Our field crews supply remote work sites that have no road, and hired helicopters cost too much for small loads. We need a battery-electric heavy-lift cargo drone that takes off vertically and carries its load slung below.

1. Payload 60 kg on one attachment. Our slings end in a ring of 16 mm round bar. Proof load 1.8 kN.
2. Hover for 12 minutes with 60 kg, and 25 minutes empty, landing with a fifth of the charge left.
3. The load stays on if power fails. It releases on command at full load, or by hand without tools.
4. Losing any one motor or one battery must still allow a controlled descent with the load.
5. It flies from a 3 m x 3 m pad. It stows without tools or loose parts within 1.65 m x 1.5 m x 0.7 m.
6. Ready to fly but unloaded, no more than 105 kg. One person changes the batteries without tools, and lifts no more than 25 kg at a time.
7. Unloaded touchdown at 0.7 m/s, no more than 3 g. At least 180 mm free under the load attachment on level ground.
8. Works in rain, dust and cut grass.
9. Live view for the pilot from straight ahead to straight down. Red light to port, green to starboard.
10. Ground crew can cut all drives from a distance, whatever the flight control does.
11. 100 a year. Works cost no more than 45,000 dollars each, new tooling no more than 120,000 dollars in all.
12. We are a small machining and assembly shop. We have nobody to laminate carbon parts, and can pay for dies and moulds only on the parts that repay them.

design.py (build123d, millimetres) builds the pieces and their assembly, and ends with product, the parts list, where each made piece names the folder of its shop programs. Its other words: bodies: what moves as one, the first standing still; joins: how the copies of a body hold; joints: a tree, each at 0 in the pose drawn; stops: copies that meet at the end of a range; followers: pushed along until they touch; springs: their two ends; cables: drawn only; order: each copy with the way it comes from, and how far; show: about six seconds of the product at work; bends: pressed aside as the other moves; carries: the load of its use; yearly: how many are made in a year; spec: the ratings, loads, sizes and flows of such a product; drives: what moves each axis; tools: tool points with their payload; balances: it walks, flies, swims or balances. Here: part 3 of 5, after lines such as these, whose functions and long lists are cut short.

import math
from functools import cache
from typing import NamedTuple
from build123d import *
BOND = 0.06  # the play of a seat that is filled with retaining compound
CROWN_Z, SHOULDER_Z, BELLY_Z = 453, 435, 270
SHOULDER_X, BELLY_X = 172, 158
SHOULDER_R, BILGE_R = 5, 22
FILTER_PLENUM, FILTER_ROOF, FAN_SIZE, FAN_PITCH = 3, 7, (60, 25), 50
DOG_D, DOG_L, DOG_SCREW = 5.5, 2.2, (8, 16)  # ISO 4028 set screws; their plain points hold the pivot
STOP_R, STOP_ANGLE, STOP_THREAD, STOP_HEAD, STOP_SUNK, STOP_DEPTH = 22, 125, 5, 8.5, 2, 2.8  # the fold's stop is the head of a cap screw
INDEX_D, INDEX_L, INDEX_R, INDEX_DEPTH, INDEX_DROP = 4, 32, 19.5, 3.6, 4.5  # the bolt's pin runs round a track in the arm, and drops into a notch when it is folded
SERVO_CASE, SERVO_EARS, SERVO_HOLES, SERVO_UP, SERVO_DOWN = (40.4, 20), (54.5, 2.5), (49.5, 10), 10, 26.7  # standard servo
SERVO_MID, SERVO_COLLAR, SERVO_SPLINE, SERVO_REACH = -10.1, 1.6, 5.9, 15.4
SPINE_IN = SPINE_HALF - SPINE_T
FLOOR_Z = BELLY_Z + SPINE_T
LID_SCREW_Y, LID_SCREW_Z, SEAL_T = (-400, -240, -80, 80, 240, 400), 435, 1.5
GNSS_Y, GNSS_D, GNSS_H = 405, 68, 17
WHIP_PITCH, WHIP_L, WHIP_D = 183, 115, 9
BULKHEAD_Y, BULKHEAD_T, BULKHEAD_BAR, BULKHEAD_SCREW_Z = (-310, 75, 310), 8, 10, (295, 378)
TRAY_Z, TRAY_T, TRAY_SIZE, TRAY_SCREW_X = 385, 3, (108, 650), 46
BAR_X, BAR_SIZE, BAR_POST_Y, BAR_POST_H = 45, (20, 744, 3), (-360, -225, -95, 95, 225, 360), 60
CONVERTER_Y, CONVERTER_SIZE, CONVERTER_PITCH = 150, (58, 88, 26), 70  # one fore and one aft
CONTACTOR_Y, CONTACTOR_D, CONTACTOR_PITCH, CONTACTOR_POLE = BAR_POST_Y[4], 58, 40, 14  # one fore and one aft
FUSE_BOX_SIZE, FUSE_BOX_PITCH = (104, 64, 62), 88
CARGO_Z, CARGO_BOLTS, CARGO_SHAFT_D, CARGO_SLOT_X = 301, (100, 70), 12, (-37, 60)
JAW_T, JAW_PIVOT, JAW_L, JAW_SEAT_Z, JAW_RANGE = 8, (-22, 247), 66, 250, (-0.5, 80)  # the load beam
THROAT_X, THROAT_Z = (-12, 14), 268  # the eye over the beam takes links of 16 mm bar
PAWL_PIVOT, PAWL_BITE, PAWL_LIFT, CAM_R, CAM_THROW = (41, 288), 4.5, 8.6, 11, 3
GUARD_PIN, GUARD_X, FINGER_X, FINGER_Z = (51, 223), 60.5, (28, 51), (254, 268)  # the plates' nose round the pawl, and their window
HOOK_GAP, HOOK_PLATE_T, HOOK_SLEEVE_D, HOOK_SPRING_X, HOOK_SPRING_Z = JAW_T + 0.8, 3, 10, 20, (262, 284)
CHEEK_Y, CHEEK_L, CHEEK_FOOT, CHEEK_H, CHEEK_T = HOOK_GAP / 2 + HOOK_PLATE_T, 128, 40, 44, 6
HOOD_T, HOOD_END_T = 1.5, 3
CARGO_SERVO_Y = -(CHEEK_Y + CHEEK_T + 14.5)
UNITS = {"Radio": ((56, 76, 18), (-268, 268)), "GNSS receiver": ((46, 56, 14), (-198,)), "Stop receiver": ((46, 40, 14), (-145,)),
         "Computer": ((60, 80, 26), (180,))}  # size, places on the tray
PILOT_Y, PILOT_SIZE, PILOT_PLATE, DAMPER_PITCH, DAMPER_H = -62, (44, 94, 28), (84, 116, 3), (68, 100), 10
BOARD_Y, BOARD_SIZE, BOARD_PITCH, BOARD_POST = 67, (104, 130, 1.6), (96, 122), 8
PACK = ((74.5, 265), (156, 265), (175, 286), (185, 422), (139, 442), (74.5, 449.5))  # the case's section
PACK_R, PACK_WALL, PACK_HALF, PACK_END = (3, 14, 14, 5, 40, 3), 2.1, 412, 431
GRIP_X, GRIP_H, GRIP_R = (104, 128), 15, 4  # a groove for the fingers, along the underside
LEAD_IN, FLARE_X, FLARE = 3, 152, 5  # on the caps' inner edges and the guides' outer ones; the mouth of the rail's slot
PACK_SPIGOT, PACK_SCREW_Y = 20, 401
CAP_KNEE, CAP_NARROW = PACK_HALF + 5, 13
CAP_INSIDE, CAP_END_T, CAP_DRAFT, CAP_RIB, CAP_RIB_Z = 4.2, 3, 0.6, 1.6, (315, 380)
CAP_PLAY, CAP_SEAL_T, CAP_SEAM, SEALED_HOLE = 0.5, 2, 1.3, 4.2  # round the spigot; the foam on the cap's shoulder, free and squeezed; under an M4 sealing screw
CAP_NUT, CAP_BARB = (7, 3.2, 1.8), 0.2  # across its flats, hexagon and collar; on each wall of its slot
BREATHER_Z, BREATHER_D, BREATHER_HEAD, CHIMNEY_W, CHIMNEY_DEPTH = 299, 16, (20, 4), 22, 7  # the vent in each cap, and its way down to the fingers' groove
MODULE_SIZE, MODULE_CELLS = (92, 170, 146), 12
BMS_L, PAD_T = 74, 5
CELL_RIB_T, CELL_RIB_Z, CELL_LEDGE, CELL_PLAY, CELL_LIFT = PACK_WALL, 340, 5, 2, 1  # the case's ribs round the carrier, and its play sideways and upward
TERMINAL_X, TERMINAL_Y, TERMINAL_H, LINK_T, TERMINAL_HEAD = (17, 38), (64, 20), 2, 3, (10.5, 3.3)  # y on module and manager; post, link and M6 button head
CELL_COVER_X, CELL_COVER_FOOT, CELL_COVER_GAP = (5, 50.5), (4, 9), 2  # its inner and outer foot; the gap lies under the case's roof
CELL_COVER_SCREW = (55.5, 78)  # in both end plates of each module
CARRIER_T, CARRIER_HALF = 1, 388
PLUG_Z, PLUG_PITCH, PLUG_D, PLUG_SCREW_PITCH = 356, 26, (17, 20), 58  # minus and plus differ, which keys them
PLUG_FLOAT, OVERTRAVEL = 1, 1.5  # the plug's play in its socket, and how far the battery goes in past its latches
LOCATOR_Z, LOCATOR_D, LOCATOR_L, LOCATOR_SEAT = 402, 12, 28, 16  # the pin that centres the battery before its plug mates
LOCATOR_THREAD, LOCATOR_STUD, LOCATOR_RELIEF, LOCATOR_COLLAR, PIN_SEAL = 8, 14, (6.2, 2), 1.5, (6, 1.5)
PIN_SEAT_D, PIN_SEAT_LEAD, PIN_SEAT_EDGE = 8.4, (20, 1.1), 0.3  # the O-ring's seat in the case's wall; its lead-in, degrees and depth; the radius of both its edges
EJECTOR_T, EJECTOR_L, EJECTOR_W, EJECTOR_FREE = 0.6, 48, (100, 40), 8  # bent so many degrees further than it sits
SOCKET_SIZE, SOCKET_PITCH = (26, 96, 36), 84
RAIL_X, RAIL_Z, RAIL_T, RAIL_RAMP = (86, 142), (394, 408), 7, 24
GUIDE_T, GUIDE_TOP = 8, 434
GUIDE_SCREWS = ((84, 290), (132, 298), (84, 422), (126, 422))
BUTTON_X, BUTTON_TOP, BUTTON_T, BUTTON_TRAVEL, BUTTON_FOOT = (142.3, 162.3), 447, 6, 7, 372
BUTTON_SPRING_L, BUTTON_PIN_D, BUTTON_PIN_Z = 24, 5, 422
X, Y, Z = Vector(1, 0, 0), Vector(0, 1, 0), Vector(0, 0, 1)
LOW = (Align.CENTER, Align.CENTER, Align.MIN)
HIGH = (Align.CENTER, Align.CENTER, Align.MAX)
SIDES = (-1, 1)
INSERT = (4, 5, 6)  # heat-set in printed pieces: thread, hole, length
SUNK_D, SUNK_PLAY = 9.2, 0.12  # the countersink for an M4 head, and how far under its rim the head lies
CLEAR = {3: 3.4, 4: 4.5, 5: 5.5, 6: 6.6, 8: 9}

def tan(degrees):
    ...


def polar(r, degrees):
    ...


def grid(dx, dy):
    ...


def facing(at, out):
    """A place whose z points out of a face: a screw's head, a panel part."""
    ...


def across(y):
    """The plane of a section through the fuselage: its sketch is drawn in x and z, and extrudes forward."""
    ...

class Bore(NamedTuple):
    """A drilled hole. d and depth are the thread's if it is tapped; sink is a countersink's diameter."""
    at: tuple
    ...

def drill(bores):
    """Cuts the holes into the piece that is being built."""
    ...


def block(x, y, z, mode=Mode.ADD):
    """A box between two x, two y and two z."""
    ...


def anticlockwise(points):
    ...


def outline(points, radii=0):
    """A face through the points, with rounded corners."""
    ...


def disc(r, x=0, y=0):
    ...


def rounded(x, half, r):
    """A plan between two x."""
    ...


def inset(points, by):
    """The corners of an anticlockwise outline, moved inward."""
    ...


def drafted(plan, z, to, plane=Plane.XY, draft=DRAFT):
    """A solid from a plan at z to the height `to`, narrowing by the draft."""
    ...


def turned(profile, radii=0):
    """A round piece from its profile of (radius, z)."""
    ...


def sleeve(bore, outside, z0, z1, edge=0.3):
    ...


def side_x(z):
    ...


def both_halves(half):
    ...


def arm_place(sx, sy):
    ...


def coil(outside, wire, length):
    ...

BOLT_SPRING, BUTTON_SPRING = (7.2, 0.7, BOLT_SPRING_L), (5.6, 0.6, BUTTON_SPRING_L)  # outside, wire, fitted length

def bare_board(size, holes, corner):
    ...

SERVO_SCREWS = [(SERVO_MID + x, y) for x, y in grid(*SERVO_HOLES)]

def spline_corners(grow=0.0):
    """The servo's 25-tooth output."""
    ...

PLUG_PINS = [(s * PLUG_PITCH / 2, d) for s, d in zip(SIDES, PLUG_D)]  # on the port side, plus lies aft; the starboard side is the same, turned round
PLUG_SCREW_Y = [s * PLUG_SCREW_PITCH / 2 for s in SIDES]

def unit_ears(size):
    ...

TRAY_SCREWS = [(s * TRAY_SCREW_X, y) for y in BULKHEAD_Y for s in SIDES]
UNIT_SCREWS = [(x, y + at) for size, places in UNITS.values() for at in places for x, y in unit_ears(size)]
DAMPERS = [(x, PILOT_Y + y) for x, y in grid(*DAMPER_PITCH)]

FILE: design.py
BOARD_HOLES = [*grid(*BOARD_PITCH), *[(s * BOARD_PITCH[0] / 2, 0) for s in SIDES]]
BOARD_POSTS = [(x, BOARD_Y + y) for x, y in BOARD_HOLES]
TRAY_BORES = [Bore((*at, TRAY_T), -Z, 3, TRAY_T + 1.5, "tapped through") for at in UNIT_SCREWS + DAMPERS + BOARD_POSTS]


def tray_plan():
    windows = [(y, size[0] - 10, size[1] - 14) for size, places in UNITS.values() for y in places] + [(PILOT_Y, 52, 104), (BOARD_Y, 76, 116)]
    with BuildSketch() as plan:
        RectangleRounded(*TRAY_SIZE, 8)
        for y, w, h in windows:
            with Locations((0, y)):
                RectangleRounded(w, h, 8, mode=Mode.SUBTRACT)
        with Locations(*TRAY_SCREWS):
            Circle(CLEAR[4] / 2, mode=Mode.SUBTRACT)
    return plan.sketch


def make_avionics_tray():
    with BuildPart() as tray:
        extrude(tray_plan(), TRAY_T)
        drill(TRAY_BORES)
    return tray.part


PILOT_PLATE_BORES = [Bore((*at, PILOT_PLATE[2]), -Z, 3, PILOT_PLATE[2] + 1.5, "tapped through") for at in unit_ears(PILOT_SIZE)]


def pilot_plate_plan():
    with BuildSketch() as plan:
        RectangleRounded(*PILOT_PLATE[:2], 8)
        with Locations(*grid(*DAMPER_PITCH)):
            Circle(CLEAR[3] / 2, mode=Mode.SUBTRACT)
    return plan.sketch


def make_autopilot_plate():
    with BuildPart() as plate:
        extrude(pilot_plate_plan(), PILOT_PLATE[2])
        drill(PILOT_PLATE_BORES)
    return plate.part


def make_supply_board():
    return bare_board(BOARD_SIZE, BOARD_HOLES, 4)


BAR_Z = FLOOR_Z + BAR_POST_H


def copper_plan(length, holes):
    with BuildSketch() as plan:
        RectangleRounded(BAR_SIZE[0], length, 3)
        with Locations(*[(0, y) for y in holes]):
            Circle(4.2, mode=Mode.SUBTRACT)
    return plan.sketch


def busbar_plan():
    return copper_plan(BAR_SIZE[1], BAR_POST_Y)


def link_plan():
    reach = BAR_X - CONTACTOR_POLE
    return copper_plan(reach + BAR_SIZE[0], [s * reach / 2 for s in SIDES])


def make_contactor_link():
    with BuildPart() as link:
        extrude(link_plan(), BAR_SIZE[2])
    return link.part


def make_busbar():
    """Insulated by its coat, and bare only under the lugs. Neither pole touches the airframe."""
    with BuildPart() as bar:
        extrude(busbar_plan(), BAR_SIZE[2])
    return bar.part


# ======================================================================== Cargo hook
# The load hangs on a beam whose tip lies on the toe of a sprung pawl, so the hook is locked without power, and its eye is shut all round.
# A half turn of the servo's cam, or a finger in the plates' window, draws the toe; the load opens the beam. Pushed shut, the beam latches by itself.
# The pawl lies wholly between the plates, and a sleeve across their nose keeps a thin line out: no sling reaches it.
# Plates, core, pawl and beam are drawn in x and z.
CARGO = Plane((0, 0, CARGO_Z), X, Y).location  # z aft along the shaft, y downward
CARGO_SERVO = CARGO * Pos(0, 0, CARGO_SERVO_Y)
CARGO_BUSH_D = 14
HOOK_BOLTS = [(s * PAWL_PIVOT[0], PAWL_PIVOT[1]) for s in SIDES]

HOOK_PINS = [JAW_PIVOT, GUARD_PIN]  # below the belly, through the plates alone
CHEEK_BORES = [Bore((0, 0, CARGO_Z - FLOOR_Z), Y, CARGO_BUSH_D, CHEEK_T + 1, "reamed"),
               *[Bore((s * CARGO_BOLTS[0] / 2, CARGO_BOLTS[1] / 2 - CHEEK_Y, CHEEK_T), -Z, CLEAR[8], CHEEK_T + 1) for s in SIDES],
               *[Bore((s * PAWL_PIVOT[0], 0, PAWL_PIVOT[1] - FLOOR_Z), Y, 6.1, CHEEK_T + 1) for s in SIDES],
               *[Bore((-x, 0, CARGO_Z - FLOOR_Z + y), Y, 4, CHEEK_T + 2, "tapped through") for x, y in SERVO_SCREWS]]


def make_hook_cheek():
    """An angle across the spine's floor."""
    with BuildPart() as cheek:
        extrude(Plane.YZ * outline([(0, 0), (CHEEK_FOOT, 0), (CHEEK_FOOT, CHEEK_T), (CHEEK_T, CHEEK_T), (CHEEK_T, CHEEK_H), (0, CHEEK_H)]), CHEEK_L / 2, both=True)
        drill(CHEEK_BORES)
    return cheek.part


def make_hook_hood():
    """Bedded in sealant on the cheeks and between their ends: it shuts the hook's well, which drains downward, off from the spine."""
    with BuildPart() as hood:
        with BuildSketch(Plane.XY.offset(CHEEK_H)):
            RectangleRounded(CHEEK_L, 2 * (CHEEK_Y + CHEEK_T), 1)
        extrude(amount=HOOD_T)
        with Locations(*[(s * (CHEEK_L - HOOD_END_T) / 2, 0, 0) for s in SIDES]):
            Box(HOOD_END_T, 2 * CHEEK_Y - 0.2, CHEEK_H, align=LOW)
    return hood.part


def hook_bush_profile():
    """Its flange stands just proud of the plate, and guides the cam."""
    r, seat, low = CARGO_SHAFT_D / 2 + 0.01, (CARGO_BUSH_D - BOND) / 2, -HOOK_PLATE_T - 0.05
    return [(r + 0.4, low), (8.6, low), (9, low + 0.4), (9, 0), (seat, 0), (seat, CHEEK_T - 0.5), (seat - 0.3, CHEEK_T), (r, CHEEK_T), (r, low + 0.4)]


def make_hook_bush():
    return turned(hook_bush_profile())


HOOK_TOP, HOOK_LEFT, JAW_TOP, JAW_TIP = PAWL_PIVOT[1] + 9, JAW_PIVOT[0] - 13, JAW_SEAT_Z + 3, (JAW_PIVOT[0] + JAW_L, JAW_PIVOT[1] - 3)
CORE_PEG, CORE_PEG_D = (-23, 278), 5
HOOK_PLATE_BORES = [Bore((*at, HOOK_PLATE_T), -Z, 6.1, HOOK_PLATE_T + 1) for at in HOOK_BOLTS + HOOK_PINS]


def hook_plate_plan():
    (left, right), edge, low, nose = THROAT_X, PAWL_PIVOT[0] + 9, JAW_PIVOT[1] - 11, GUARD_PIN[1] - 8.5
    corners = [(-edge, HOOK_TOP), (-edge, FLOOR_Z + 7), (HOOK_LEFT, FLOOR_Z + 3), (HOOK_LEFT, low), (left, low), (left, THROAT_Z), (right, THROAT_Z), (right, low + 4),
               (GUARD_PIN[0] - 3, nose), (GUARD_X, nose), (GUARD_X, FLOOR_Z), (edge + 1, HOOK_TOP)]
    with BuildSketch() as plan:
        add(outline(corners, (4, 4, 2, 10, 6, 6, 6, 6, 9, 9, 10, 4)))
        add([disc(CAM_R, 0, CARGO_Z), disc(CORE_PEG_D / 2 + 0.1, *CORE_PEG)], mode=Mode.SUBTRACT)
        with Locations((sum(FINGER_X) / 2, sum(FINGER_Z) / 2)):
            SlotOverall(FINGER_X[1] - FINGER_X[0], FINGER_Z[1] - FINGER_Z[0], mode=Mode.SUBTRACT)
    return plan.sketch


def make_hook_plate():
    with BuildPart() as plate:
        extrude(hook_plate_plan(), HOOK_PLATE_T, dir=Z)
        drill(HOOK_PLATE_BORES)
    return plate.part


HOOK_SPRING = (7.2, 0.9, HOOK_SPRING_Z[1] - HOOK_SPRING_Z[0])


def make_hook_core():
    """Fills the gap between the plates, seats the spring, and stops the beam at both ends of its swing."""
    (left, right), (x, z), deck, seat = THROAT_X, JAW_PIVOT, FLOOR_Z + 2, HOOK_SPRING[0] / 2 + 0.4
    heel = [(x + u, z + v) for r in (19, 10.7) for u, v in [polar(r, 180 - JAW_RANGE[1])]]
    stop = [(u, JAW_TOP - (u - x) * tan(JAW_RANGE[0]) + 0.05) for u in (right, FINGER_X[0])]
    corners = [(-PAWL_PIVOT[0] - 8, HOOK_TOP - 1), (-PAWL_PIVOT[0] - 8, FLOOR_Z + 8), (HOOK_LEFT + 0.5, FLOOR_Z + 4), (HOOK_LEFT + 0.5, heel[0][1]), *heel, (left - 0.5, heel[1][1]),
               (left - 0.5, THROAT_Z + 0.5), (right, THROAT_Z + 0.5), *stop, (FINGER_X[0], deck), (-9, deck), (-17, HOOK_TOP - 1)]
    with BuildPart() as core:
        extrude(outline(corners, [5 * (k in (7, 8)) for k in range(len(corners))]), HOOK_GAP - 0.2, dir=Z)
        block((HOOK_SPRING_X - seat, HOOK_SPRING_X + seat), (HOOK_SPRING_Z[0], deck), (0, HOOK_GAP), Mode.SUBTRACT)
        with Locations((*CORE_PEG, HOOK_GAP / 2 - 0.1)):
            Cylinder(CORE_PEG_D / 2, HOOK_GAP + 2 * HOOK_PLATE_T - 1)
        drill([Bore((*HOOK_BOLTS[0], 0), Z, HOOK_SLEEVE_D + 0.3, HOOK_GAP)])
    return core.part


def make_hook_spring():
    return coil(*HOOK_SPRING)


def hook_sleeve_profile():
    return sleeve(6.1, HOOK_SLEEVE_D - 0.2, 0, HOOK_GAP)


def make_hook_sleeve():
    """Clamped between the plates: a spacer, and the pivot of beam or pawl. Its play allows for their plate's thickness, their hardening, and grit."""
    return turned(hook_sleeve_profile())


JAW_SEAT_R, JAW_ROUND = 22, 3
JAW_SEAT = (0, JAW_SEAT_Z + JAW_SEAT_R)  # the middle of the hollow that the link lies in
JAW_BORES, PAWL_BORES = ([Bore((*at, JAW_T), -Z, HOOK_SLEEVE_D, JAW_T + 1, "reamed")] for at in (JAW_PIVOT, PAWL_PIVOT))


def jaw_plan():
    """The seat lies a third of the way from pivot to tip: 600 N on it puts 210 N on the pawl."""
    (x, z), (tip, under) = JAW_PIVOT, JAW_TIP
    with BuildSketch() as plan:
        add(outline([(x - 18, z), (x - 17, z - 6), (x - 3, z - 9.5), (0, z - 10), (tip - 10, under), (tip, under), (tip - 0.4, JAW_TOP), (x, JAW_TOP), (x, z)], (1.5, 3, 0, 40, 10, 0.5, 2, 0, 0)))
        add(disc(10, x, z))
        add(disc(JAW_SEAT_R, *JAW_SEAT), mode=Mode.SUBTRACT)
    return plan.sketch


def make_hook_jaw():
    with BuildPart() as jaw:
        extrude(jaw_plan(), JAW_T, dir=Z)
        with BuildSketch(Plane((*JAW_SEAT, 0), X, -Y)):  # the seat's edges are rounded for the link
            add(outline([(JAW_SEAT_R - 1, 0), (JAW_SEAT_R + JAW_ROUND, 0), (JAW_SEAT_R + JAW_ROUND, JAW_T), (JAW_SEAT_R - 1, JAW_T)]))
            add(outline([(JAW_SEAT_R, 0), (JAW_SEAT_R + 9, 0), (JAW_SEAT_R + 9, JAW_T), (JAW_SEAT_R, JAW_T)], (JAW_ROUND, 0, 0, JAW_ROUND)), mode=Mode.SUBTRACT)
        revolve(axis=Axis((*JAW_SEAT, 0), Z), mode=Mode.SUBTRACT)
        drill(JAW_BORES)
    return jaw.part


def pawl_plan():
    """Its toe lies under its pivot, so the load doesn't pry it open. The closing beam pushes it aside by the ramp below."""
    (x, z), (tip, under), top = PAWL_PIVOT, JAW_TIP, CARGO_Z + CAM_THROW - CAM_R
    shank, toe = (tip + 0.9, tip + 8.5), tip - PAWL_BITE
    corners = [(-5, top), (-5, HOOK_SPRING_Z[1]), (x - 6, HOOK_SPRING_Z[1]), (shank[0], JAW_TOP + 5), (shank[0], under), (toe, under), (toe, under - 1.5), (tip + 2.5, under - 14),
               (shank[1], under - 7), (shank[1], z - 13), (x + 7, top)]
    with BuildSketch() as plan:
        add(outline(corners, (2, 2, 3, 10, 0.5, 0.4, 0.8, 2, 5, 10, 0)))
        add(disc(9, x, z))
    return plan.sketch


def make_hook_pawl():
    with BuildPart() as pawl:
        extrude(pawl_plan(), JAW_T, dir=Z)
        drill(PAWL_BORES)
    return pawl.part


CAM_PIN_D, CAM_PIN_L, CAM_PIN_WALL = 3, 20, 0.6  # ISO 8752
CAM_BORES = [Bore((0, CAM_THROW, JAW_T), -Z, CARGO_SHAFT_D, JAW_T + 1, "reamed"), Bore((-CAM_R, CAM_THROW, JAW_T / 2), X, CAM_PIN_D, 2 * CAM_R + 0.5)]


def cam_profile():
    return [(0, 0), (CAM_R - 0.3, 0), (CAM_R, 0.3), (CAM_R, JAW_T - 0.3), (CAM_R - 0.3, JAW_T), (0, JAW_T)]


def make_hook_cam():
    """A greased eccentric. With 600 N on the beam and dry friction of 0.6 at the toe, it presses with 165 N, and asks 1.1 N m."""
    with BuildPart() as cam:
        add(turned(cam_profile()))
        drill(CAM_BORES)
    return cam.part


def make_cam_pin():
    """A slotted spring pin."""
    with BuildPart() as pin:
        Cylinder(CAM_PIN_D / 2, CAM_PIN_L)
        chamfer(pin.edges().filter_by(GeomType.CIRCLE), CAM_PIN_WALL / 2)
        Cylinder(CAM_PIN_D / 2 - CAM_PIN_WALL, CAM_PIN_L, mode=Mode.SUBTRACT)
        with Locations((CAM_PIN_D / 2, 0, 0)):
            Box(CAM_PIN_D, 0.36, CAM_PIN_L, mode=Mode.SUBTRACT)
    return pin.part


HOOK_SHAFT_Z = (CARGO_SERVO_Y + SERVO_UP + SERVO_COLLAR + 0.4, CHEEK_Y + CHEEK_T)
SPLINE_DEPTH, SPLINE_PILOT, SPLINE_PLAY = 4, 5.4, 0.03
HOOK_SHAFT_BORES = [Bore((-CARGO_SHAFT_D / 2, 0, 0), X, CAM_PIN_D, CARGO_SHAFT_D + 1), Bore((0, 0, HOOK_SHAFT_Z[0]), Z, SPLINE_PILOT, SPLINE_DEPTH + 3)]


def hook_shaft_profile():
    r, (low, top) = CARGO_SHAFT_D / 2 - 0.012, HOOK_SHAFT_Z
    return [(0, low), (r - 0.6, low), (r, low + 0.6), (r, top - 0.6), (r - 0.6, top), (0, top)]


def make_hook_shaft():
    with BuildPart() as shaft:
        add(turned(hook_shaft_profile()))
        drill(HOOK_SHAFT_BORES)
        extrude(Plane.XY.offset(HOOK_SHAFT_Z[0]) * outline(spline_corners(SPLINE_PLAY)), SPLINE_DEPTH, mode=Mode.SUBTRACT)
    return shaft.part


def make_servo_spacer():
    with BuildPart() as spacer:
        with BuildSketch(Plane.XY.offset(SERVO_EARS[1])):
            with Locations((SERVO_MID, 0)):
                RectangleRounded(SERVO_EARS[0] + 4, SERVO_CASE[1] + 5, 3)
                Rectangle(SERVO_CASE[0] + 0.5, SERVO_CASE[1] + 0.5, mode=Mode.SUBTRACT)
            with Locations(*SERVO_SCREWS):
                Circle(2.15, mode=Mode.SUBTRACT)
            with Locations((HOOK_BOLTS[0][0], CARGO_Z - HOOK_BOLTS[0][1])):  # room for a nut
                Circle(6.3, mode=Mode.SUBTRACT)
        extrude(amount=-CARGO_SERVO_Y - CHEEK_Y - CHEEK_T - SERVO_EARS[1])
    return spacer.part


# ======================================================================== Batteries
PACK_IN = PACK[0][0]
GRIP_Z = PACK[0][1] + GRIP_H
MODULE_Y = [s * (BMS_L / 2 + PAD_T + MODULE_SIZE[1] / 2 + k * (MODULE_SIZE[1] + PAD_T)) for s in SIDES for k in (0, 1)]
PAD_Y = [s * (BMS_L / 2 + PAD_T / 2 + k * (MODULE_SIZE[1] + PAD_T)) for s in SIDES for k in (0, 1, 2)]
CELLS = Pos(PACK_IN + PACK_WALL + CARRIER_T, 0, GRIP_Z + PACK_WALL + CARRIER_T)  # the corner that the cell modules lie in


def pack_section(by=0.0, narrow=0.0, lead_in=0.0):
    corners = [PACK[0], *[(x, z) for x, heights in zip(GRIP_X, ((PACK[0][1], GRIP_Z), (GRIP_Z, PACK[0][1]))) for z in heights], *PACK[1:]]
    radii = [PACK_R[0] - by, GRIP_R - by, GRIP_R + by, GRIP_R + by, GRIP_R - by, *[r - by for r in PACK_R[1:]]]
    corners = [(x - narrow * (x > 150) + lead_in * (x == PACK_IN), z + narrow * (0.35 if z < GRIP_Z else 0.2 * (x > 180))) for x, z in corners]
    return outline(inset(corners, by), [max(r, 0.8) for r in radii])


def pack_wall(side, t):
    """A place on one of the case's walls, and the way out of it."""
    a, b = (Vector(x, 0, z) for x, z in (PACK[side], PACK[(side + 1) % len(PACK)]))
    return a + (b - a) * t, Y.cross(a - b).normalized() * -1


PACK_SCREWS = [pack_wall(*at) for at in ((0, 0.18), (2, 0.1), (2, 0.55), (4, 0.16))]
PACK_PORTS = [*[(y, PLUG_Z, d + 0.5) for y, d in PLUG_PINS], *[(y, PLUG_Z, CLEAR[4]) for y in PLUG_SCREW_Y], (0, LOCATOR_Z, PIN_SEAT_D)]  # y, z, d through case and carrier
PIN_SEAT = facing((PACK_IN, 0, LOCATOR_Z), -X)  # z out of the case
CASE_HALF = PACK_HALF - CAP_SEAM
CASE_BORES = [*[Bore(at + Y * s * PACK_SCREW_Y, -out, SEALED_HOLE, PACK_WALL + 0.5) for at, out in PACK_SCREWS for s in SIDES],
              *[Bore((PACK_IN, y, z), X, d, PACK_WALL + 0.5) for y, z, d in PACK_PORTS]]
CARRIER_W, CARRIER_H = MODULE_SIZE[0] + CARRIER_T, MODULE_SIZE[2] + 2
CELL_RIBS = [((PACK_IN, PACK_IN + PACK_WALL + CELL_LEDGE), CELLS.position.Z + CARRIER_H + CELL_LIFT), ((CELLS.position.X + CARRIER_W + CELL_PLAY, PACK[3][0]), CELL_RIB_Z),
             ((PACK[1][0] - 2, PACK[2][0]), GRIP_Z)]  # between two x, from z up


def case_section():
    """The carrier slides in on the groove's roof and a rib, under a ledge."""
    with BuildSketch() as room:
        add(pack_section(PACK_WALL))
        for (x0, x1), z in CELL_RIBS:
            add(outline([(x0, z), (x1, z), (x1, z + CELL_RIB_T), (x0, z + CELL_RIB_T)]), mode=Mode.SUBTRACT)
    with BuildSketch() as section:
        add(pack_section())
        add(room.sketch, mode=Mode.SUBTRACT)
    return section.sketch


def pin_seat_section():
    """Half the seat's room, in radius and z. Its lead-in (ISO 3601-2) opens as wide as the O-ring, which goes in with silicone grease"""
    (angle, depth), r = PIN_SEAT_LEAD, PIN_SEAT_D / 2
    return outline([(0, -PACK_WALL), (r, -PACK_WALL), (r, -depth), (r + depth * tan(angle), 0), (r + 2, 0), (r + 2, 1), (0, 1)], (0, 0, PIN_SEAT_EDGE, PIN_SEAT_EDGE, 0, 0, 0))


def make_battery_case():
    with BuildPart() as case:
        extrude(across(0) * case_section(), CASE_HALF, both=True)
        revolve(PIN_SEAT * Plane.XZ.location * pin_seat_section(), Axis(PIN_SEAT.position, X), mode=Mode.SUBTRACT)
        drill(CASE_BORES)
    return case.part


CAP_START = PACK_HALF - PACK_SPIGOT
CAP_NUT_UNDER = CAP_INSIDE + (PACK_SCREW_Y - CAP_START + 3) * tan(CAP_DRAFT)  # below the case's outside
CAP_BORES = [Bore(at + Y * PACK_SCREW_Y - out * PACK_WALL, -out, SEALED_HOLE, CAP_NUT_UNDER - PACK_WALL + 0.3) for at, out in PACK_SCREWS]
CAP_WALLS = [Plane(at, Y, -out).location for at, out in PACK_SCREWS]  # z inward from the case's outside
BREATHER = facing((sum(GRIP_X) / 2, PACK_END - CHIMNEY_DEPTH, BREATHER_Z), Y)
RAIL = [(RAIL_X[0] + RAIL_RAMP, RAIL_Z[0]), (RAIL_X[1], RAIL_Z[0]), (RAIL_X[1], RAIL_Z[1]), (RAIL_X[0] + 8, RAIL_Z[1]), (RAIL_X[0], RAIL_Z[1] - 2.5)]  # its pointed nose finds the slot, and its ramp pushes the button down


def cap_section(y, start, by=0.0):
    """So far inside the case's outline at `start`, and drawn in by the draft from there."""
    return across(y) * pack_section(by + abs(y - start) * tan(CAP_DRAFT), CAP_NARROW * max(y - CAP_KNEE, 0) / (PACK_END - CAP_KNEE), max(y - PACK_END + LEAD_IN, 0))


def cap_rib(place, half, depth, middle=0.0, ends=(CAP_START, PACK_END)):
    """Along y, between two depths from a wall whose normal is the place's z; it thickens toward the cap's end."""
    corners = anticlockwise([(middle + x, z) for x, z in both_halves([(half, z) for z in depth])])
    with BuildPart() as rib:
        loft([place * Plane.YZ.offset(y).location * outline(inset(corners, (PACK_SCREW_Y - y) * tan(CAP_DRAFT))) for y in ends], ruled=True)
    return rib.part


def nut_slot(place):
    """The nut slides in from the cap's mouth, between two walls and under their lips; it clicks past two barbs, up to a stop."""
    flats, hexagon, collar = CAP_NUT
    wall, lip, corner = flats / 2, CAP_NUT_UNDER + hexagon + collar + 0.25, flats / math.sqrt(3)
    with BuildPart() as slot:
        for s in SIDES:
            add([cap_rib(place, CAP_RIB / 2, (0, lip + CAP_RIB / 2), s * (wall + CAP_RIB / 2)), cap_rib(place, 1.45, (lip, lip + CAP_RIB), s * (wall + CAP_RIB - 1.4))])
            with Locations(place * Pos(PACK_SCREW_Y - corner + 1.1, s * (flats / 2 - CAP_BARB + 0.8), 0)):
                Cylinder(0.8, CAP_NUT_UNDER + hexagon, align=LOW)
        add(cap_rib(place, CAP_RIB / 2, (0, CAP_NUT_UNDER + hexagon), ends=(PACK_SCREW_Y + corner + 0.05, PACK_END)))
    return slot.part


def chimney(wall=0.0):
    """A recess in the cap's end: it hides the vent, and leads what comes out of it down to the fingers' groove."""
    half, x = CHIMNEY_W / 2 + wall, sum(GRIP_X) / 2
    plan = outline([(x + u, z) for u, z in both_halves([(half, GRIP_Z - GRIP_R - 2), (half, BREATHER_Z + half)])], (0, half - 1, half - 1, 0))
    return drafted(plan, -PACK_END, CHIMNEY_DEPTH + wall - PACK_END, Plane.XZ, CAP_DRAFT)


def rail_lead_in(under=0.0):
    top = PACK_END + RAIL_T - under
    with BuildPart() as wedge:
        extrude(outline([(RAIL_X[0], top - LEAD_IN), (RAIL_X[0] + RAIL_RAMP, top + 0.5), (RAIL_X[0], top + 0.5)]), CROWN_Z, dir=Z)
    return wedge.part


@cache
def cap_outside():
    with BuildPart() as cap:
        loft([cap_section(y, PACK_HALF) for y in (PACK_HALF, CAP_KNEE, PACK_END - LEAD_IN, PACK_END)], ruled=True)
        loft([cap_section(y, PACK_HALF, PACK_WALL + CAP_PLAY) for y in (CAP_START, PACK_HALF)], ruled=True)
        add([cap_rib(place, 5, (PACK_WALL + 0.15, CAP_INSIDE), ends=(CAP_START, PACK_HALF)) for place in CAP_WALLS])  # only these pads touch the case; the screws draw them onto it
        for (x0, x1), z in CELL_RIBS:  # notches for the case's ribs
            notch = outline([(x0 - 1, z - 1.2), (x1 + 1, z - 1.2), (x1 + 1, z + CELL_RIB_T + 1.2), (x0 - 1, z + CELL_RIB_T + 1.2)])
            add(drafted(notch, -CAP_START, -PACK_HALF, Plane.XZ, CAP_DRAFT), mode=Mode.SUBTRACT)
        add(drafted(outline(RAIL, (0, 0, 0, 6, 1.2)), -PACK_END, -PACK_END - RAIL_T, Plane.XZ, CAP_DRAFT))
        add([rail_lead_in(), chimney()], mode=Mode.SUBTRACT)
        with Locations(BREATHER):
            Cylinder(BREATHER_D / 2 + 0.1, CAP_END_T, align=HIGH, mode=Mode.SUBTRACT)
    return cap.part


@cache
def cap_room():
    """Two ribs press on the cell stack."""
    with BuildPart() as rail_room:
        add(drafted(outline(inset([*RAIL[:3], (RAIL_X[0] - 4, RAIL_Z[1])], CAP_END_T - 0.8)), CAP_END_T - PACK_END, CAP_END_T - PACK_END - RAIL_T, Plane.XZ, CAP_DRAFT))
        add(rail_lead_in(CAP_END_T - 0.8), mode=Mode.SUBTRACT)
    with BuildPart() as room:
        loft([cap_section(y, CAP_START, CAP_INSIDE) for y in (CAP_START, CAP_KNEE, PACK_END - CAP_END_T)], ruled=True)
        add(rail_room.part)
        add([chimney(CAP_END_T), *[cap_rib(Plane((PACK_IN, 0, z), Y, X).location, CAP_RIB / 2, (0, 120)) for z in CAP_RIB_Z], *map(nut_slot, CAP_WALLS)], mode=Mode.SUBTRACT)
    return room.part


@cache
def make_battery_cap_a():
    with BuildPart() as cap:
        add(cap_outside())
        add(cap_room(), mode=Mode.SUBTRACT)
        drill(CAP_BORES)
    return cap.part


def make_battery_cap_b():
    with BuildPart() as cap:
        add(make_battery_cap_a().mirror(Plane.XZ))
    return cap.part


def cap_seal_plan():
    with BuildSketch() as plan:
        add(pack_section())
        add(pack_section(PACK_WALL + 0.05), mode=Mode.SUBTRACT)
    return plan.sketch


def make_cap_seal():
    """Closed-cell foam, stuck to the cap's shoulder and squeezed by a third on the case's end"""
    with BuildPart() as seal:
        extrude(cap_seal_plan(), CAP_SEAL_T, dir=Z)
    return seal.part


def make_battery_vent():
    """Its membrane breathes and keeps water out; it bursts if a cell gives off gas"""
    (head, high), r = BREATHER_HEAD, BREATHER_D / 2
    with BuildPart() as vent:
        add(turned([(r - 1.2, -6), (r - 0.6, -6), (r, -5.4), (r, 0), (head / 2, 0), (head / 2, high - 0.6), (head / 2 - 0.6, high), (0, high), (0, high - 1), (r - 1.2, high - 1)]))
        with Locations((0, 0, high / 2)), PolarLocations(0, 3, angular_range=180):
            Box(head + 1, 5.5, high - 2, mode=Mode.SUBTRACT)
    return vent.part


CELL_BEVEL, CARRIER_LIP = (7.5, 8.5), (118, 130)  # the modules' lower outer edge; the foot and tip of the carrier's lip
CARRIER_BORES = [Bore((-CARRIER_T, y, z - CELLS.position.Z), X, d + 0.5, CARRIER_T + 0.5) for y, z, d in PACK_PORTS]


def carrier_section():
    (w, t), (foot, tip) = (MODULE_SIZE[0], CARRIER_T), CARRIER_LIP
    (x0, z0), (x1, z1) = inset(PACK, PACK_WALL)[2:4]
    wall = x0 + (x1 - x0) * (CELLS.position.Z + tip - z0) / (z1 - z0) - CELLS.position.X - 0.05
    return outline([(-t, CARRIER_H), (-t, -t), (w - CELL_BEVEL[0] + t / 2, -t), (w + t, CELL_BEVEL[1] - t / 2), (w + t, foot), (wall, tip), (wall - 0.8 * t, tip + 0.7 * t), (w, foot + 0.4 * t),
                    (w, CELL_BEVEL[1]), (w - CELL_BEVEL[0], 0), (0, 0), (0, CARRIER_H)])


def make_cell_carrier():
    """An insulating trough: the modules are bonded into it, wired to the manager and tested on the bench, and slide into the case as one. Its sprung lip takes up the play"""
    with BuildPart() as carrier:
        extrude(across(0) * carrier_section(), CARRIER_HALF, both=True)
        drill(CARRIER_BORES)
    return carrier.part


MODULE_BORES = [Bore((CELL_COVER_SCREW[0], s * CELL_COVER_SCREW[1], MODULE_SIZE[2]), -Z, 3, 6.5, "tapped") for s in SIDES]
CELL_COVER_BORES = [Bore(Vector(b.at) + (0, y, CARRIER_T), -Z, CLEAR[3], CARRIER_T + 0.5) for y in MODULE_Y for b in MODULE_BORES]


def cell_cover_section():
    (left, right), (inner, outer), low, t = CELL_COVER_X, CELL_COVER_FOOT, MODULE_SIZE[2], CARRIER_T
    (x0, z0), (x1, z1) = inset(PACK, PACK_WALL)[4:]
    top = [(x, z0 + (z1 - z0) * (CELLS.position.X + x - x0) / (x1 - x0) - CELL_COVER_GAP - CELLS.position.Z) for x in (right, left)]
    under = inset([(left, low), (right, low), *top], t)[2:]
    return outline([(right - t, low), (right + outer, low), (right + outer, low + t), (right, low + t), *top, (left, low + t), (left - inner, low + t),
                    (left - inner, low), (left + t, low), *under[::-1]], (1.5, 0, 0, 0.5, 2, 2, 0.5, 0, 0, 1.5, 1, 1))


def make_cell_cover():
    """An insulating lid over all terminals and links. Nylon screws hold its outer foot, and the case's ledge the inner one"""
    with BuildPart() as cover:
        extrude(across(0) * cell_cover_section(), CARRIER_HALF, both=True)
        drill(CELL_COVER_BORES)
    return cover.part


def terminal():
    """A low post, drawn with the end of its link and their screw."""
    (head, high), seat = TERMINAL_HEAD, TERMINAL_H + LINK_T
    return turned([(0, -1), (5.5, -1), (5.5, TERMINAL_H), (7, TERMINAL_H), (7, seat), (head / 2, seat), (head / 2, seat + high), (0, seat + high)], (0, 0, 0, 0, 0, 0, 2.8, 0))


def cell_section(by=0.0):
    w, _, h = MODULE_SIZE
    return outline(inset([(0, 0), (w - CELL_BEVEL[0], 0), (w, CELL_BEVEL[1]), (w, h - 8), (w - 18, h), (0, h)], by), 2)


def make_cell_module():
    """Twelve pouch cells, 6S2P, strapped into a block."""
    length = MODULE_SIZE[1]
    with BuildPart() as module:
        extrude(across(0) * cell_section(1), length / 2, both=True)
        for k in range(MODULE_CELLS):
            extrude(across((k + 0.5) * length / MODULE_CELLS - length / 2) * cell_section(), length / MODULE_CELLS / 2 - 0.6, both=True)
        with Locations(*[(TERMINAL_X[0], s * TERMINAL_Y[0], MODULE_SIZE[2]) for s in SIDES]):
            add(terminal())
        drill(MODULE_BORES)
    return module.part


def make_cell_pad():
    with BuildPart() as pad:
        extrude(cell_section(1.5), PAD_T, dir=Z)
    return pad.part


BMS_BORES = [*[Bore((0, y, PLUG_Z - CELLS.position.Z), X, 4, 10) for y in PLUG_SCREW_Y], Bore((0, 0, LOCATOR_Z - CELLS.position.Z), X, LOCATOR_THREAD, 14)]


def make_battery_manager():
    """Balancer, fuse and a switch that passes current both ways, so braking rotors charge the cells; behind the plug."""
    with BuildPart() as bms:
        extrude(across(0) * outline([(0, 20), (48, 20), (48, MODULE_SIZE[2]), (0, MODULE_SIZE[2])], 2), BMS_L / 2, both=True)
        with Locations(*[(48, 0, z) for z in range(35, 140, 12)]):
            Box(20, BMS_L - 10, 2)
        with Locations(*[(x, s * TERMINAL_Y[1], MODULE_SIZE[2]) for x in TERMINAL_X for s in SIDES]):
            add(terminal())
        drill([*BMS_BORES, *[Bore((0, y, PLUG_Z - CELLS.position.Z), X, d + 0.2, 8) for y, d in PLUG_PINS]])
    return bms.part


PLUG_T, PLUG_L, PLUG_RIM, PLUG_RECESS = 3, 24, 1, 1  # the flange seats on its rim, round the seal


def plug_flange(by=0.0):
    return rounded([s * (PLUG_SCREW_PITCH / 2 + 6.5 - by) for s in SIDES], PLUG_D[1] / 2 + 5 - by, 6 - by)


def plug_seal_plan():
    with BuildSketch() as plan:
        add(plug_flange(PLUG_RIM + 0.2))
        add([*[disc(d / 2 + 0.1, x) for x, d in PLUG_PINS], *[disc(SEALED_HOLE / 2, x) for x in PLUG_SCREW_Y]], mode=Mode.SUBTRACT)
    return plan.sketch


def make_plug_seal():
    """Closed-cell foam, squeezed by a third under the plug's flange"""
    with BuildPart() as seal:
        extrude(plug_seal_plan(), SEAL_T, dir=Z)
    return seal.part


def make_battery_plug():
    """z points out of the case."""
    with BuildPart() as plug:
        extrude(plug_flange(), PLUG_T, dir=Z)
        extrude(plug_flange(PLUG_RIM), PLUG_RECESS, dir=Z, mode=Mode.SUBTRACT)
        for x, d in PLUG_PINS:
            with Locations((x, 0, 0)):
                add(turned([(0, -PACK_WALL - 8), (d / 2, -PACK_WALL - 8), (d / 2, PLUG_L - 3), (d / 2 - 2, PLUG_L), (5, PLUG_L), (5, 7), (0, 7)]))
        drill([Bore((x, 0, PLUG_T), -Z, SEALED_HOLE, PLUG_T) for x in PLUG_SCREW_Y])
    return plug.part


SOCKET_BORES = [Bore((s * SOCKET_PITCH / 2, 0, 0), Z, 4, 9) for s in SIDES]


def make_battery_socket():
    """z points into the spine. Its contacts float, so the plug carries none of the battery's weight, and doesn't bottom."""
    (depth, length, height), deep = SOCKET_SIZE, PLUG_L - (PACK_IN - SPINE_IN) + OVERTRAVEL + 0.5
    with BuildPart() as socket:
        with BuildSketch():
            RectangleRounded(length, height, 4)
        extrude(amount=depth)
        with Locations(*[facing((s * length / 2, 0, 17), s * X) for s in SIDES]):
            Cylinder(8.5, 3, align=LOW)
        drill([*SOCKET_BORES, *[Bore((x, 0, 0), Z, d + 2 * PLUG_FLOAT, deep) for x, d in PLUG_PINS], *[Bore((x, 0, 0), Z, 10, OVERTRAVEL + 0.5) for x in PLUG_SCREW_Y]])
        with Locations(*[(x, 0, 3) for x, _ in PLUG_PINS]):
            Cylinder(5 - PLUG_FLOAT, deep, align=LOW)
    return socket.part


LOCATOR_BORES = [Bore((-LOCATOR_D / 2, 0, LOCATOR_L / 2 + 2), X, 4, LOCATOR_D + 1)]  # for a tommy bar


def locator_profile():
    r, stud_, (neck, width) = LOCATOR_D / 2, LOCATOR_THREAD / 2, LOCATOR_RELIEF
    return [(0, -LOCATOR_STUD), (stud_ - 0.8, -LOCATOR_STUD), (stud_, 0.8 - LOCATOR_STUD), (stud_, -width), (neck / 2, -width), (neck / 2, 0), (8, 0), (8, LOCATOR_COLLAR), (r, LOCATOR_COLLAR),
            (r, LOCATOR_L - 7), (r - 4, LOCATOR_L), (0, LOCATOR_L)]


def make_locating_pin():
    """The battery's one guide along its length: the caps stand clear of the guides, so it can't rack."""
    with BuildPart() as pin:
        add(turned(locator_profile()))
        drill(LOCATOR_BORES)
    return pin.part


def make_pin_seal():
    """An O-ring in the stud's relief: it seals the pin in the case's wall"""
    bore, cord = PIN_SEAL
    with BuildPart() as ring:
        Torus((bore + cord) / 2, cord / 2)
    return ring.part


def locator_bush_profile():
    r, seat = LOCATOR_D / 2 + 0.4, LOCATOR_SEAT / 2 - 0.05
    return [(r, -6), (seat - 0.3, -6), (seat, -5.7), (seat, 0), (10.5, 0), (10.5, LOCATOR_COLLAR), (r + 1, LOCATOR_COLLAR), (r, LOCATOR_COLLAR - 1)]


def make_locating_bush():
    return turned(locator_bush_profile())


EJECTOR_BEND, EJECTOR_FOOT, EJECTOR_TIP, EJECTOR_ANGLES = 3, (-7, 9), 7, (4.5, -20)  # its bends' radius; x along its foot; its tip's length; its bends
EJECTOR_HOLES = [(0, s * (BULKHEAD_SCREW_Z[1] - BULKHEAD_SCREW_Z[0]) / 2) for s in SIDES]


def ejector_plan(end=EJECTOR_FOOT[1] + EJECTOR_L + EJECTOR_TIP):
    """The leaf in the flat; bent, it ends sooner."""
    (start, root), (wide, narrow) = EJECTOR_FOOT, EJECTOR_W
    with BuildSketch() as plan:
        add(outline([(x, y) for y, x in both_halves([(wide / 2, start), (wide / 2, root + 3), (narrow / 2, root + EJECTOR_L - 3), (narrow / 2, end)])], (4, 4, 0, 2, 2, 0, 4, 4)))
        with Locations(*EJECTOR_HOLES):
            Circle(CLEAR[4] / 2, mode=Mode.SUBTRACT)
    return plan.sketch


def make_ejector_leaf():
    """Pushes its end of the battery out with 55 N: the rail enters the pressed button's gate and holds it down, so one hand frees one end after the other."""
    (start, root), (rise, fall) = EJECTOR_FOOT, EJECTOR_ANGLES
    knee = Vector(root, 0) + Vector(polar(EJECTOR_L, rise))
    under = [(start, 0), (root, 0), tuple(knee)[:2], tuple(knee + Vector(polar(EJECTOR_TIP, rise + fall)))[:2]]
    over = inset([*under, (root, 50)], EJECTOR_T)[1:3]
    tip = tuple(Vector(under[3]) + Vector(polar(EJECTOR_T, 90 + rise + fall)))[:2]
    with BuildPart() as leaf:
        extrude(Plane.XZ * outline([*under, tip, *over[::-1], (start, EJECTOR_T)], (0, EJECTOR_BEND + EJECTOR_T, EJECTOR_BEND, 0, 0, EJECTOR_BEND + EJECTOR_T, EJECTOR_BEND, 0)), EJECTOR_W[0], both=True)
        extrude(ejector_plan(tip[0] + 0.01), 10, both=True, mode=Mode.INTERSECT)
    return leaf.part


BUTTON_MID = sum(BUTTON_X) / 2
BUTTON_W, GUIDE_POCKET = BUTTON_X[1] - BUTTON_X[0], BUTTON_T + 0.2
GUIDE_BORES = [Bore((x, z, GUIDE_T), -Z, CLEAR[4], GUIDE_T + 1, sink=SUNK_D) for x, z in GUIDE_SCREWS]

def guide_plan():
    """In x and z. The battery's rail runs into its slot."""
    low, high, end = RAIL_Z[0], RAIL_Z[1] + 0.4, RAIL_X[0] - OVERTRAVEL - 1
    corners = [(PACK_IN, BELLY_Z), (BELLY_X, BELLY_Z), (side_x(low - FLARE), low - FLARE), (FLARE_X, low), (end, low), (end, high), (FLARE_X, high), (side_x(high + FLARE), high + FLARE),
               (side_x(GUIDE_TOP), GUIDE_TOP), (PACK_IN, GUIDE_TOP)]
    with BuildSketch() as plan:
        add(outline(corners, (2, BILGE_R, 2, 10, 3.5, 3.5, 10, 2, 5, 2)))
        add(outline([(82, 301), (120, 301), (126, 309), (152, 309), (154, 339), (135, 339), (135, 385), (82, 385)], 5.5), mode=Mode.SUBTRACT)
    return plan.sketch


def guide_edge():
    """The line of its outer edge, which is bevelled to lead the battery in."""
    return [(side_x(z), z) for z in (BELLY_Z - 5, GUIDE_TOP + 8)]


def guide_pocket():
    """The button slides in it, over a pin that limits its travel, on a spring."""
    with BuildSketch() as pocket:
        add(outline([(BUTTON_MID + x, z) for x, z in both_halves([(3.2, BUTTON_FOOT - BUTTON_SPRING_L), (3.2, BUTTON_FOOT - BUTTON_TRAVEL - 1), (BUTTON_W / 2 + 0.15, BUTTON_FOOT - BUTTON_TRAVEL - 1), (BUTTON_W / 2 + 0.15, GUIDE_TOP + 8)])],
                    (1.6, 0, 2.5, 0, 0, 2.5, 0, 1.6)))
        with Locations((BUTTON_MID, BUTTON_PIN_Z)):
            Circle(BUTTON_PIN_D / 2, mode=Mode.SUBTRACT)
    return pocket.sketch


@cache
def make_battery_guide_a():
    """z runs from the frame's bulkhead toward the battery."""
    with BuildPart() as guide:
        extrude(guide_plan(), GUIDE_T, dir=Z)
        extrude(guide_pocket(), GUIDE_POCKET, dir=Z, mode=Mode.SUBTRACT)
        loft([Plane.XZ.offset(-z) * outline([(x - LEAD_IN, GUIDE_T), (x + 1, GUIDE_T), (x + 1, GUIDE_T - LEAD_IN - 1)]) for x, z in guide_edge()], mode=Mode.SUBTRACT)
        drill(GUIDE_BORES)
    return guide.part


def make_battery_guide_b():
    with BuildPart() as guide:
        add(make_battery_guide_a().mirror(Plane.YZ))
    return guide.part


BUTTON_GATE = (RAIL_Z[0] + BUTTON_TRAVEL - 0.3, RAIL_Z[1] + BUTTON_TRAVEL + 0.5)
BUTTON_STEM = 2


def button_plan():
    with BuildSketch() as plan:
        add(outline(both_halves([(BUTTON_W / 2, BUTTON_FOOT), (BUTTON_W / 2, BUTTON_TOP)]), 2.5))
        with Locations((0, BUTTON_PIN_Z + BUTTON_TRAVEL / 2)):
            SlotOverall(BUTTON_TRAVEL + BUTTON_PIN_D + 0.04, BUTTON_PIN_D + 0.4, rotation=90, mode=Mode.SUBTRACT)
    return plan.sketch


def make_battery_button():
    """Pressed down, its gate lines up with the guide's slot and lets the rail out."""
    with BuildPart() as button:
        extrude(button_plan(), BUTTON_T, dir=Z)
        block((-BUTTON_W, BUTTON_W), BUTTON_GATE, (BUTTON_STEM, BUTTON_T), Mode.SUBTRACT)
    return button.part


def make_button_spring():
    return coil(*BUTTON_SPRING)


# ======================================================================== Bought units
def unit(size, fins=0):
    """A cased unit with two ears, and sockets on its lid."""
    w, length, h = size
    with BuildPart() as case:
        with BuildSketch():
            RectangleRounded(w, length, 4)
        extrude(amount=h)
        chamfer(case.edges().group_by(Axis.Z)[-1], 1.2)
        with BuildSketch():
            RectangleRounded(w + 22, 14, 4)
            with Locations(*unit_ears(size)):
                Circle(CLEAR[3] / 2, mode=Mode.SUBTRACT)
        extrude(amount=2)
        for k in range(fins):
            with Locations(((k - (fins - 1) / 2) * 6, 0, h)):
                Box(3, length - 36, 6, mode=Mode.SUBTRACT)
        with Locations(*[(x, y, h) for x, y in unit_sockets(size)]):
            Box(10, 6, 3, align=LOW)
    return case.part


def unit_sockets(size):
    return grid(size[0] - 20, size[1] - 16)


def make_radio():
    return unit(UNITS["Radio"][0], 7)


def make_gnss_receiver():
    return unit(UNITS["GNSS receiver"][0])


def make_stop_receiver():
    return unit(UNITS["Stop receiver"][0])


def make_computer():
    return unit(UNITS["Computer"][0], 8)


def make_autopilot():
    return unit(PILOT_SIZE)


CONVERTER_BORES = [Bore((0, s * CONVERTER_PITCH / 2, 0), Z, 4, 8) for s in SIDES]


def make_converter():
    w, length, h = CONVERTER_SIZE
    with BuildPart() as converter:
        Box(*CONVERTER_SIZE, align=LOW)
        with Locations(*[(x, 0, h) for x in range(-24, 25, 8)]):
            Box(5, length - 30, 14, mode=Mode.SUBTRACT)
        with Locations(*[(0, s * (length / 2 - 7), h) for s in SIDES]):
            Box(24, 9, 6, align=LOW)
        drill(CONVERTER_BORES)
    return converter.part


CONTACTOR_H = BAR_POST_H + BAR_SIZE[2]  # its poles lie level with the busbars' tops
CONTACTOR_BORES = [Bore((0, s * CONTACTOR_PITCH / 2, 0), Z, 4, 8) for s in SIDES]
POLE_BORES = [Bore((s * CONTACTOR_POLE, 0, CONTACTOR_H), -Z, 8, 15) for s in SIDES]


def make_contactor():
    with BuildPart() as contactor:
        Cylinder(CONTACTOR_D / 2, CONTACTOR_H - 3, align=LOW)
        fillet(contactor.edges().group_by(Axis.Z)[-1], 3)
        Box(3, 44, CONTACTOR_H + 12, align=LOW)
        with Locations(*[(s * CONTACTOR_POLE, 0) for s in SIDES]):
            Cylinder(9, CONTACTOR_H, align=LOW)
        drill(CONTACTOR_BORES + POLE_BORES)
    return contactor.part


FUSE_BOX_BORES = [Bore((s * FUSE_BOX_PITCH / 2, 0, 0), Z, 3, 8) for s in SIDES]
FUSE_BOX_IN_X, FUSE_BOX_IN_Z, FUSE_BOX_OUT_Z = 24, 52, 52


def make_fuse_box():
    """Four controller fuses, the minus rail and the bus junction of one end frame. Seen from the spine, its right stud is plus."""
    w, length, h = FUSE_BOX_SIZE
    with BuildPart() as box:
        Box(*FUSE_BOX_SIZE, align=LOW)
        fillet(box.edges().filter_by(Axis.Z), 3)
        Box(w - 32, length, 2 * 24, mode=Mode.SUBTRACT)
        with Locations(*[(x, 0, h) for x in (-33, -11, 11, 33)]):
            Box(12, 42, 6, align=LOW)
        with Locations(*[facing((s * FUSE_BOX_IN_X, -length / 2, FUSE_BOX_IN_Z), -Y) for s in SIDES]):
            Cylinder(9, 3, align=LOW)
        with Locations(*[(s * w / 2, 0, FUSE_BOX_OUT_Z) for s in SIDES]):
            Box(8, 44, 20)
        drill(FUSE_BOX_BORES)
    return box.part


INSULATOR_BORES = [Bore((0, 0, 0), Z, 8, 14), Bore((0, 0, BAR_POST_H), -Z, 8, 14)]


def make_insulator():
    with BuildPart() as post:
        add(turned([(0, 0), (10.5, 0), (10.5, 14), (8, 20), (8, BAR_POST_H - 20), (10.5, BAR_POST_H - 14), (10.5, BAR_POST_H), (0, BAR_POST_H)]))
        drill(INSULATOR_BORES)
    return post.part


MAIN_D = 13  # 70 mm2
CABLE_LUG_T, CABLE_LUG_REACH, CABLE_LUG_AXIS = BAR_SIZE[2], 42, 8.4


def make_cable_lug():
    with BuildPart() as lug:
        with BuildSketch():
            with Locations((6, 0)):
                SlotOverall(32, 21)
            Circle(4.2, mode=Mode.SUBTRACT)
        extrude(amount=CABLE_LUG_T)
        with BuildSketch(Plane.YZ.offset(17)):
            with Locations((0, CABLE_LUG_AXIS)):
                Circle(CABLE_LUG_AXIS - 0.2)
        extrude(amount=CABLE_LUG_REACH - 17)
        drill([Bore((CABLE_LUG_REACH, 0, CABLE_LUG_AXIS), -X, MAIN_D, 20)])
    return lug.part


def make_damper():
    """Silicone gel between a stud and a tapped plate. Four of 1 N/mm under 0.17 kg swing at 24 Hz, half the rotors' speed."""
    return turned([(0, -5), (1.5, -5), (1.5, 0), (5, 0), (5, 1.5), (4.2, DAMPER_H / 2), (5, DAMPER_H - 1.5), (5, DAMPER_H), (1.5, DAMPER_H), (1.5, DAMPER_H - 5), (0, DAMPER_H - 5)])


def make_board_post():
    with BuildPart() as post:
        with BuildSketch():
            RegularPolygon(2.75, 6, major_radius=False)
        extrude(amount=BOARD_POST)
        Cylinder(1.5, 5, align=HIGH)
        drill([Bore((0, 0, BOARD_POST), -Z, 3, 6)])
    return post.part


def make_fan():
    side, high = FAN_SIZE
    with BuildPart() as fan:
        with BuildSketch():
            RectangleRounded(side, side, 4)
            Circle(side / 2 - 1.5, mode=Mode.SUBTRACT)
            with Locations(*grid(FAN_PITCH, FAN_PITCH)):
                Circle(1.75, mode=Mode.SUBTRACT)
        extrude(amount=high)
        Cylinder(14.5, high - 0.5, align=LOW)
        with PolarLocations(21.5, 3, 30), Locations((0, 0, high - 2.9)):
            Box(16, 3.5, 2.4, align=LOW)
        with PolarLocations(20.5, 7), Locations(Pos(0, 0, high / 2) * Rot(52, 0, 0)):
            Box(14, 16, 0.9)
    return fan.part


def make_gnss_antenna():
    r = GNSS_D / 2
    return turned([(0, -14), (6, -14), (6, 0), (r, 0), (r, GNSS_H - 5), (r - 1.5, GNSS_H - 2), (r - 5, GNSS_H - 0.5), (r - 16, GNSS_H), (0, GNSS_H)])


def make_whip_antenna():
    r = WHIP_D / 2
    return turned([(0, -11), (3, -11), (3, 0), (6.5, 0), (6.5, 7), (r, 12), (r, WHIP_L - 25), (r - 0.6, WHIP_L - 2), (r - 2, WHIP_L), (0, WHIP_L)])


def make_key_switch():
    with BuildPart() as switch:
        add(turned([(0, -27), (7, -27), (7, -16), (9.5, -16), (9.5, 0), (11.5, 0), (11.5, 1.5), (10, 3), (0, 3)]))
        with Locations((0, 0, 3)):
            Box(2, 8, 16, mode=Mode.SUBTRACT)
    return switch.part


# ======================================================================== Standard fasteners
def socketed(profile, key, top, depth):
    with BuildPart() as screw:
        add(turned(profile))
        with BuildSketch(Plane.XY.offset(top)):
            RegularPolygon(key / 2, 6, major_radius=False)
        extrude(amount=-depth, mode=Mode.SUBTRACT)
    return screw.part


def shank(d, length):
    return [(0, -length), (0.4 * d, -length), (d / 2, 0.1 * d - length)]


def cap_screw(d, length):
    head, key = {3: (5.5, 2.5), 4: (7, 3), 5: (8.5, 4), 6: (10, 5)}[d]
    return socketed([*shank(d, length), (d / 2, 0), (head / 2, 0), (head / 2, 0.9 * d), (head / 2 - 0.1 * d, d), (0, d)], key, d, 0.55 * d)


def button_screw(d, length):
    head, high, key = {3: (5.7, 1.65, 2), 4: (7.6, 2.2, 2.5), 5: (9.5, 2.75, 3), 6: (10.5, 3.3, 4), 8: (14, 4.4, 5)}[d]
    return socketed([*shank(d, length), (d / 2, 0), (head / 2, 0), (head / 2, 0.2 * high), (0.42 * head, 0.65 * high), (0.62 * key, high), (0, high)], key, high, 0.65 * high)


def sunk_screw(d, length):
    key = {3: 2, 4: 2.5, 6: 4}[d]
    return socketed([*shank(d, length), (d / 2, -0.62 * d), (1.12 * d, 0), (0, 0)], key, 0, 0.4 * d)


def make_pivot_screw():
    """Its shoulder seats on the pivot, and only its plain point carries the arm."""
    (d, length), r = DOG_SCREW, DOG_D / 2
    return socketed([(0, -length), (r - 0.3, -length), (r, 0.3 - length), (r, DOG_L - length), (d / 2 - 0.7, DOG_L - length), (d / 2, DOG_L + 0.7 - length), (d / 2, -0.7), (d / 2 - 0.7, 0), (0, 0)], 4, 0, 4)


def tapping_screw(d, length):
    with BuildPart() as screw:
        add(turned([(0, -length), (0.3, -length), (d / 2, 0.8 * d - length), (d / 2, 0), (0.95 * d, 0), (0.95 * d, 0.48 * d), (0.62 * d, 0.83 * d), (0, 0.83 * d)]))
        with Locations((0, 0, 0.83 * d)), PolarLocations(0, 2, angular_range=180):
            Box(d, 0.2 * d, d, mode=Mode.SUBTRACT)
    return screw.part


def nut(d, flats, high, collar=0.0):
    with BuildPart() as nut_:
        with BuildSketch():
            RegularPolygon(flats / 2, 6, major_radius=False)
        extrude(amount=high)
        if collar:
            with Locations((0, 0, high)):
                Cone(0.47 * flats, 0.4 * flats, collar, align=LOW)
        Cylinder(d / 2, 40, mode=Mode.SUBTRACT)
    return nut_.part


def make_insert():
    thread, hole, length = INSERT
    return turned(sleeve(thread, hole, -length, 0, 0.1))


def dowel(d, length):
    return turned([(0, 0), (0.42 * d, 0), (d / 2, 0.12 * d), (d / 2, length - 0.12 * d), (0.42 * d, length), (0, length)])


FASTENERS = {  # standard, size, length. Screws in metal are set with thread-locker, which the joins don't list
    "Motor screw": ("ISO4762", 6, 16), "Shaft screw": ("ISO7380", 6, 12), "Propeller screw": ("ISO7380", 5, 35), "Cover screw": ("ISO10642", 4, 25),
    "Controller screw": ("ISO10642", 3, 8), "Plate screw": ("ISO10642", 4, 12), "Coupler screw": ("ISO10642", 3, 8), "Tip screw": ("ISO4762", 3, 12),
    "Cable guide screw": ("ISO10642", 4, 16), "Catch screw": ("ISO10642", 6, 20), "Leg screw": ("ISO4762", 6, 16), "Foot screw": ("ISO4762", 4, 28),
    "Spine screw": ("ISO7380", 6, 10), "Wall screw": ("ISO7380", 4, 8), "Lid screw": ("ISO7380", 4, 8), "Floor screw": ("ISO7380", 4, 8), "Post screw": ("ISO7380", 8, 12),
    "Bar screw": ("ISO7380", 8, 16), "Cargo bolt": ("ISO7380", 8, 20), "Hook servo screw": ("ISO4762", 4, 20), "Tray screw": ("ISO7380", 4, 10),
    "Unit screw": ("ISO7380", 3, 6), "Fan screw": ("TAPPING", 2.9, 32), "Filter screw": ("TAPPING", 2.9, 9.5), "Fuse box screw": ("ISO10642", 3, 10), "Guide screw": ("ISO10642", 4, 16),
    "Cap screw": ("ISO7380", 4, 12), "Plug screw": ("ISO7380", 4, 12), "Cowl screw": ("ISO7380", 4, 8), "Camera screw": ("ISO7380", 3, 8),
    "Cell cover screw": ("ISO7380", 3, 6), "Mount screw": ("TAPPING", 2.9, 13), "Nose unit screw": ("TAPPING", 2.9, 9.5),
    "Stop screw": ("ISO4762", STOP_THREAD, 10), "Camera pin": ("ISO2338", 4, 12), "Index pin": ("ISO2338", INDEX_D, INDEX_L),
    "Hook bolt": ("ISO4762", 6, 35), "Beam bolt": ("ISO7380", 6, 25)}
SHAPES = {"ISO4762": cap_screw, "ISO7380": button_screw, "ISO10642": sunk_screw, "TAPPING": tapping_screw, "ISO2338": dowel}
NUTS = {"Cap nut": ("ISO10511 M4", 4, *CAP_NUT), "Hook nut": ("ISO7040 M6", 6, 10, 5.2, 1.8), "Foot nut": ("ISO10511 M4", 4, 7, 3.2, 1.8), "Cargo nut": ("ISO7040 M8", 8, 13, 6.8, 2.4),
        "Whip nut": ("ISO4035 M6", 6, 10, 3.2), "GNSS nut": ("ISO4035 M12", 12, 18, 6), "Fitting nut": ("ISO4035 M16x1.5", 16, 24, 8), "Key nut": ("panel nut M19 x 1", 19, 22, 3)}


@cache
def fastener(name):
    if name in NUTS:
        return nut(*NUTS[name][1:])
    standard, d, length = FASTENERS[name]
    return SHAPES[standard](d, length)


# ======================================================================== Where everything stands
CORNERS = [(sx, sy) for sy in SIDES for sx in SIDES]  # front starboard, front port, rear starboard, rear port
ARMS = [arm_place(*corner) for corner in CORNERS]
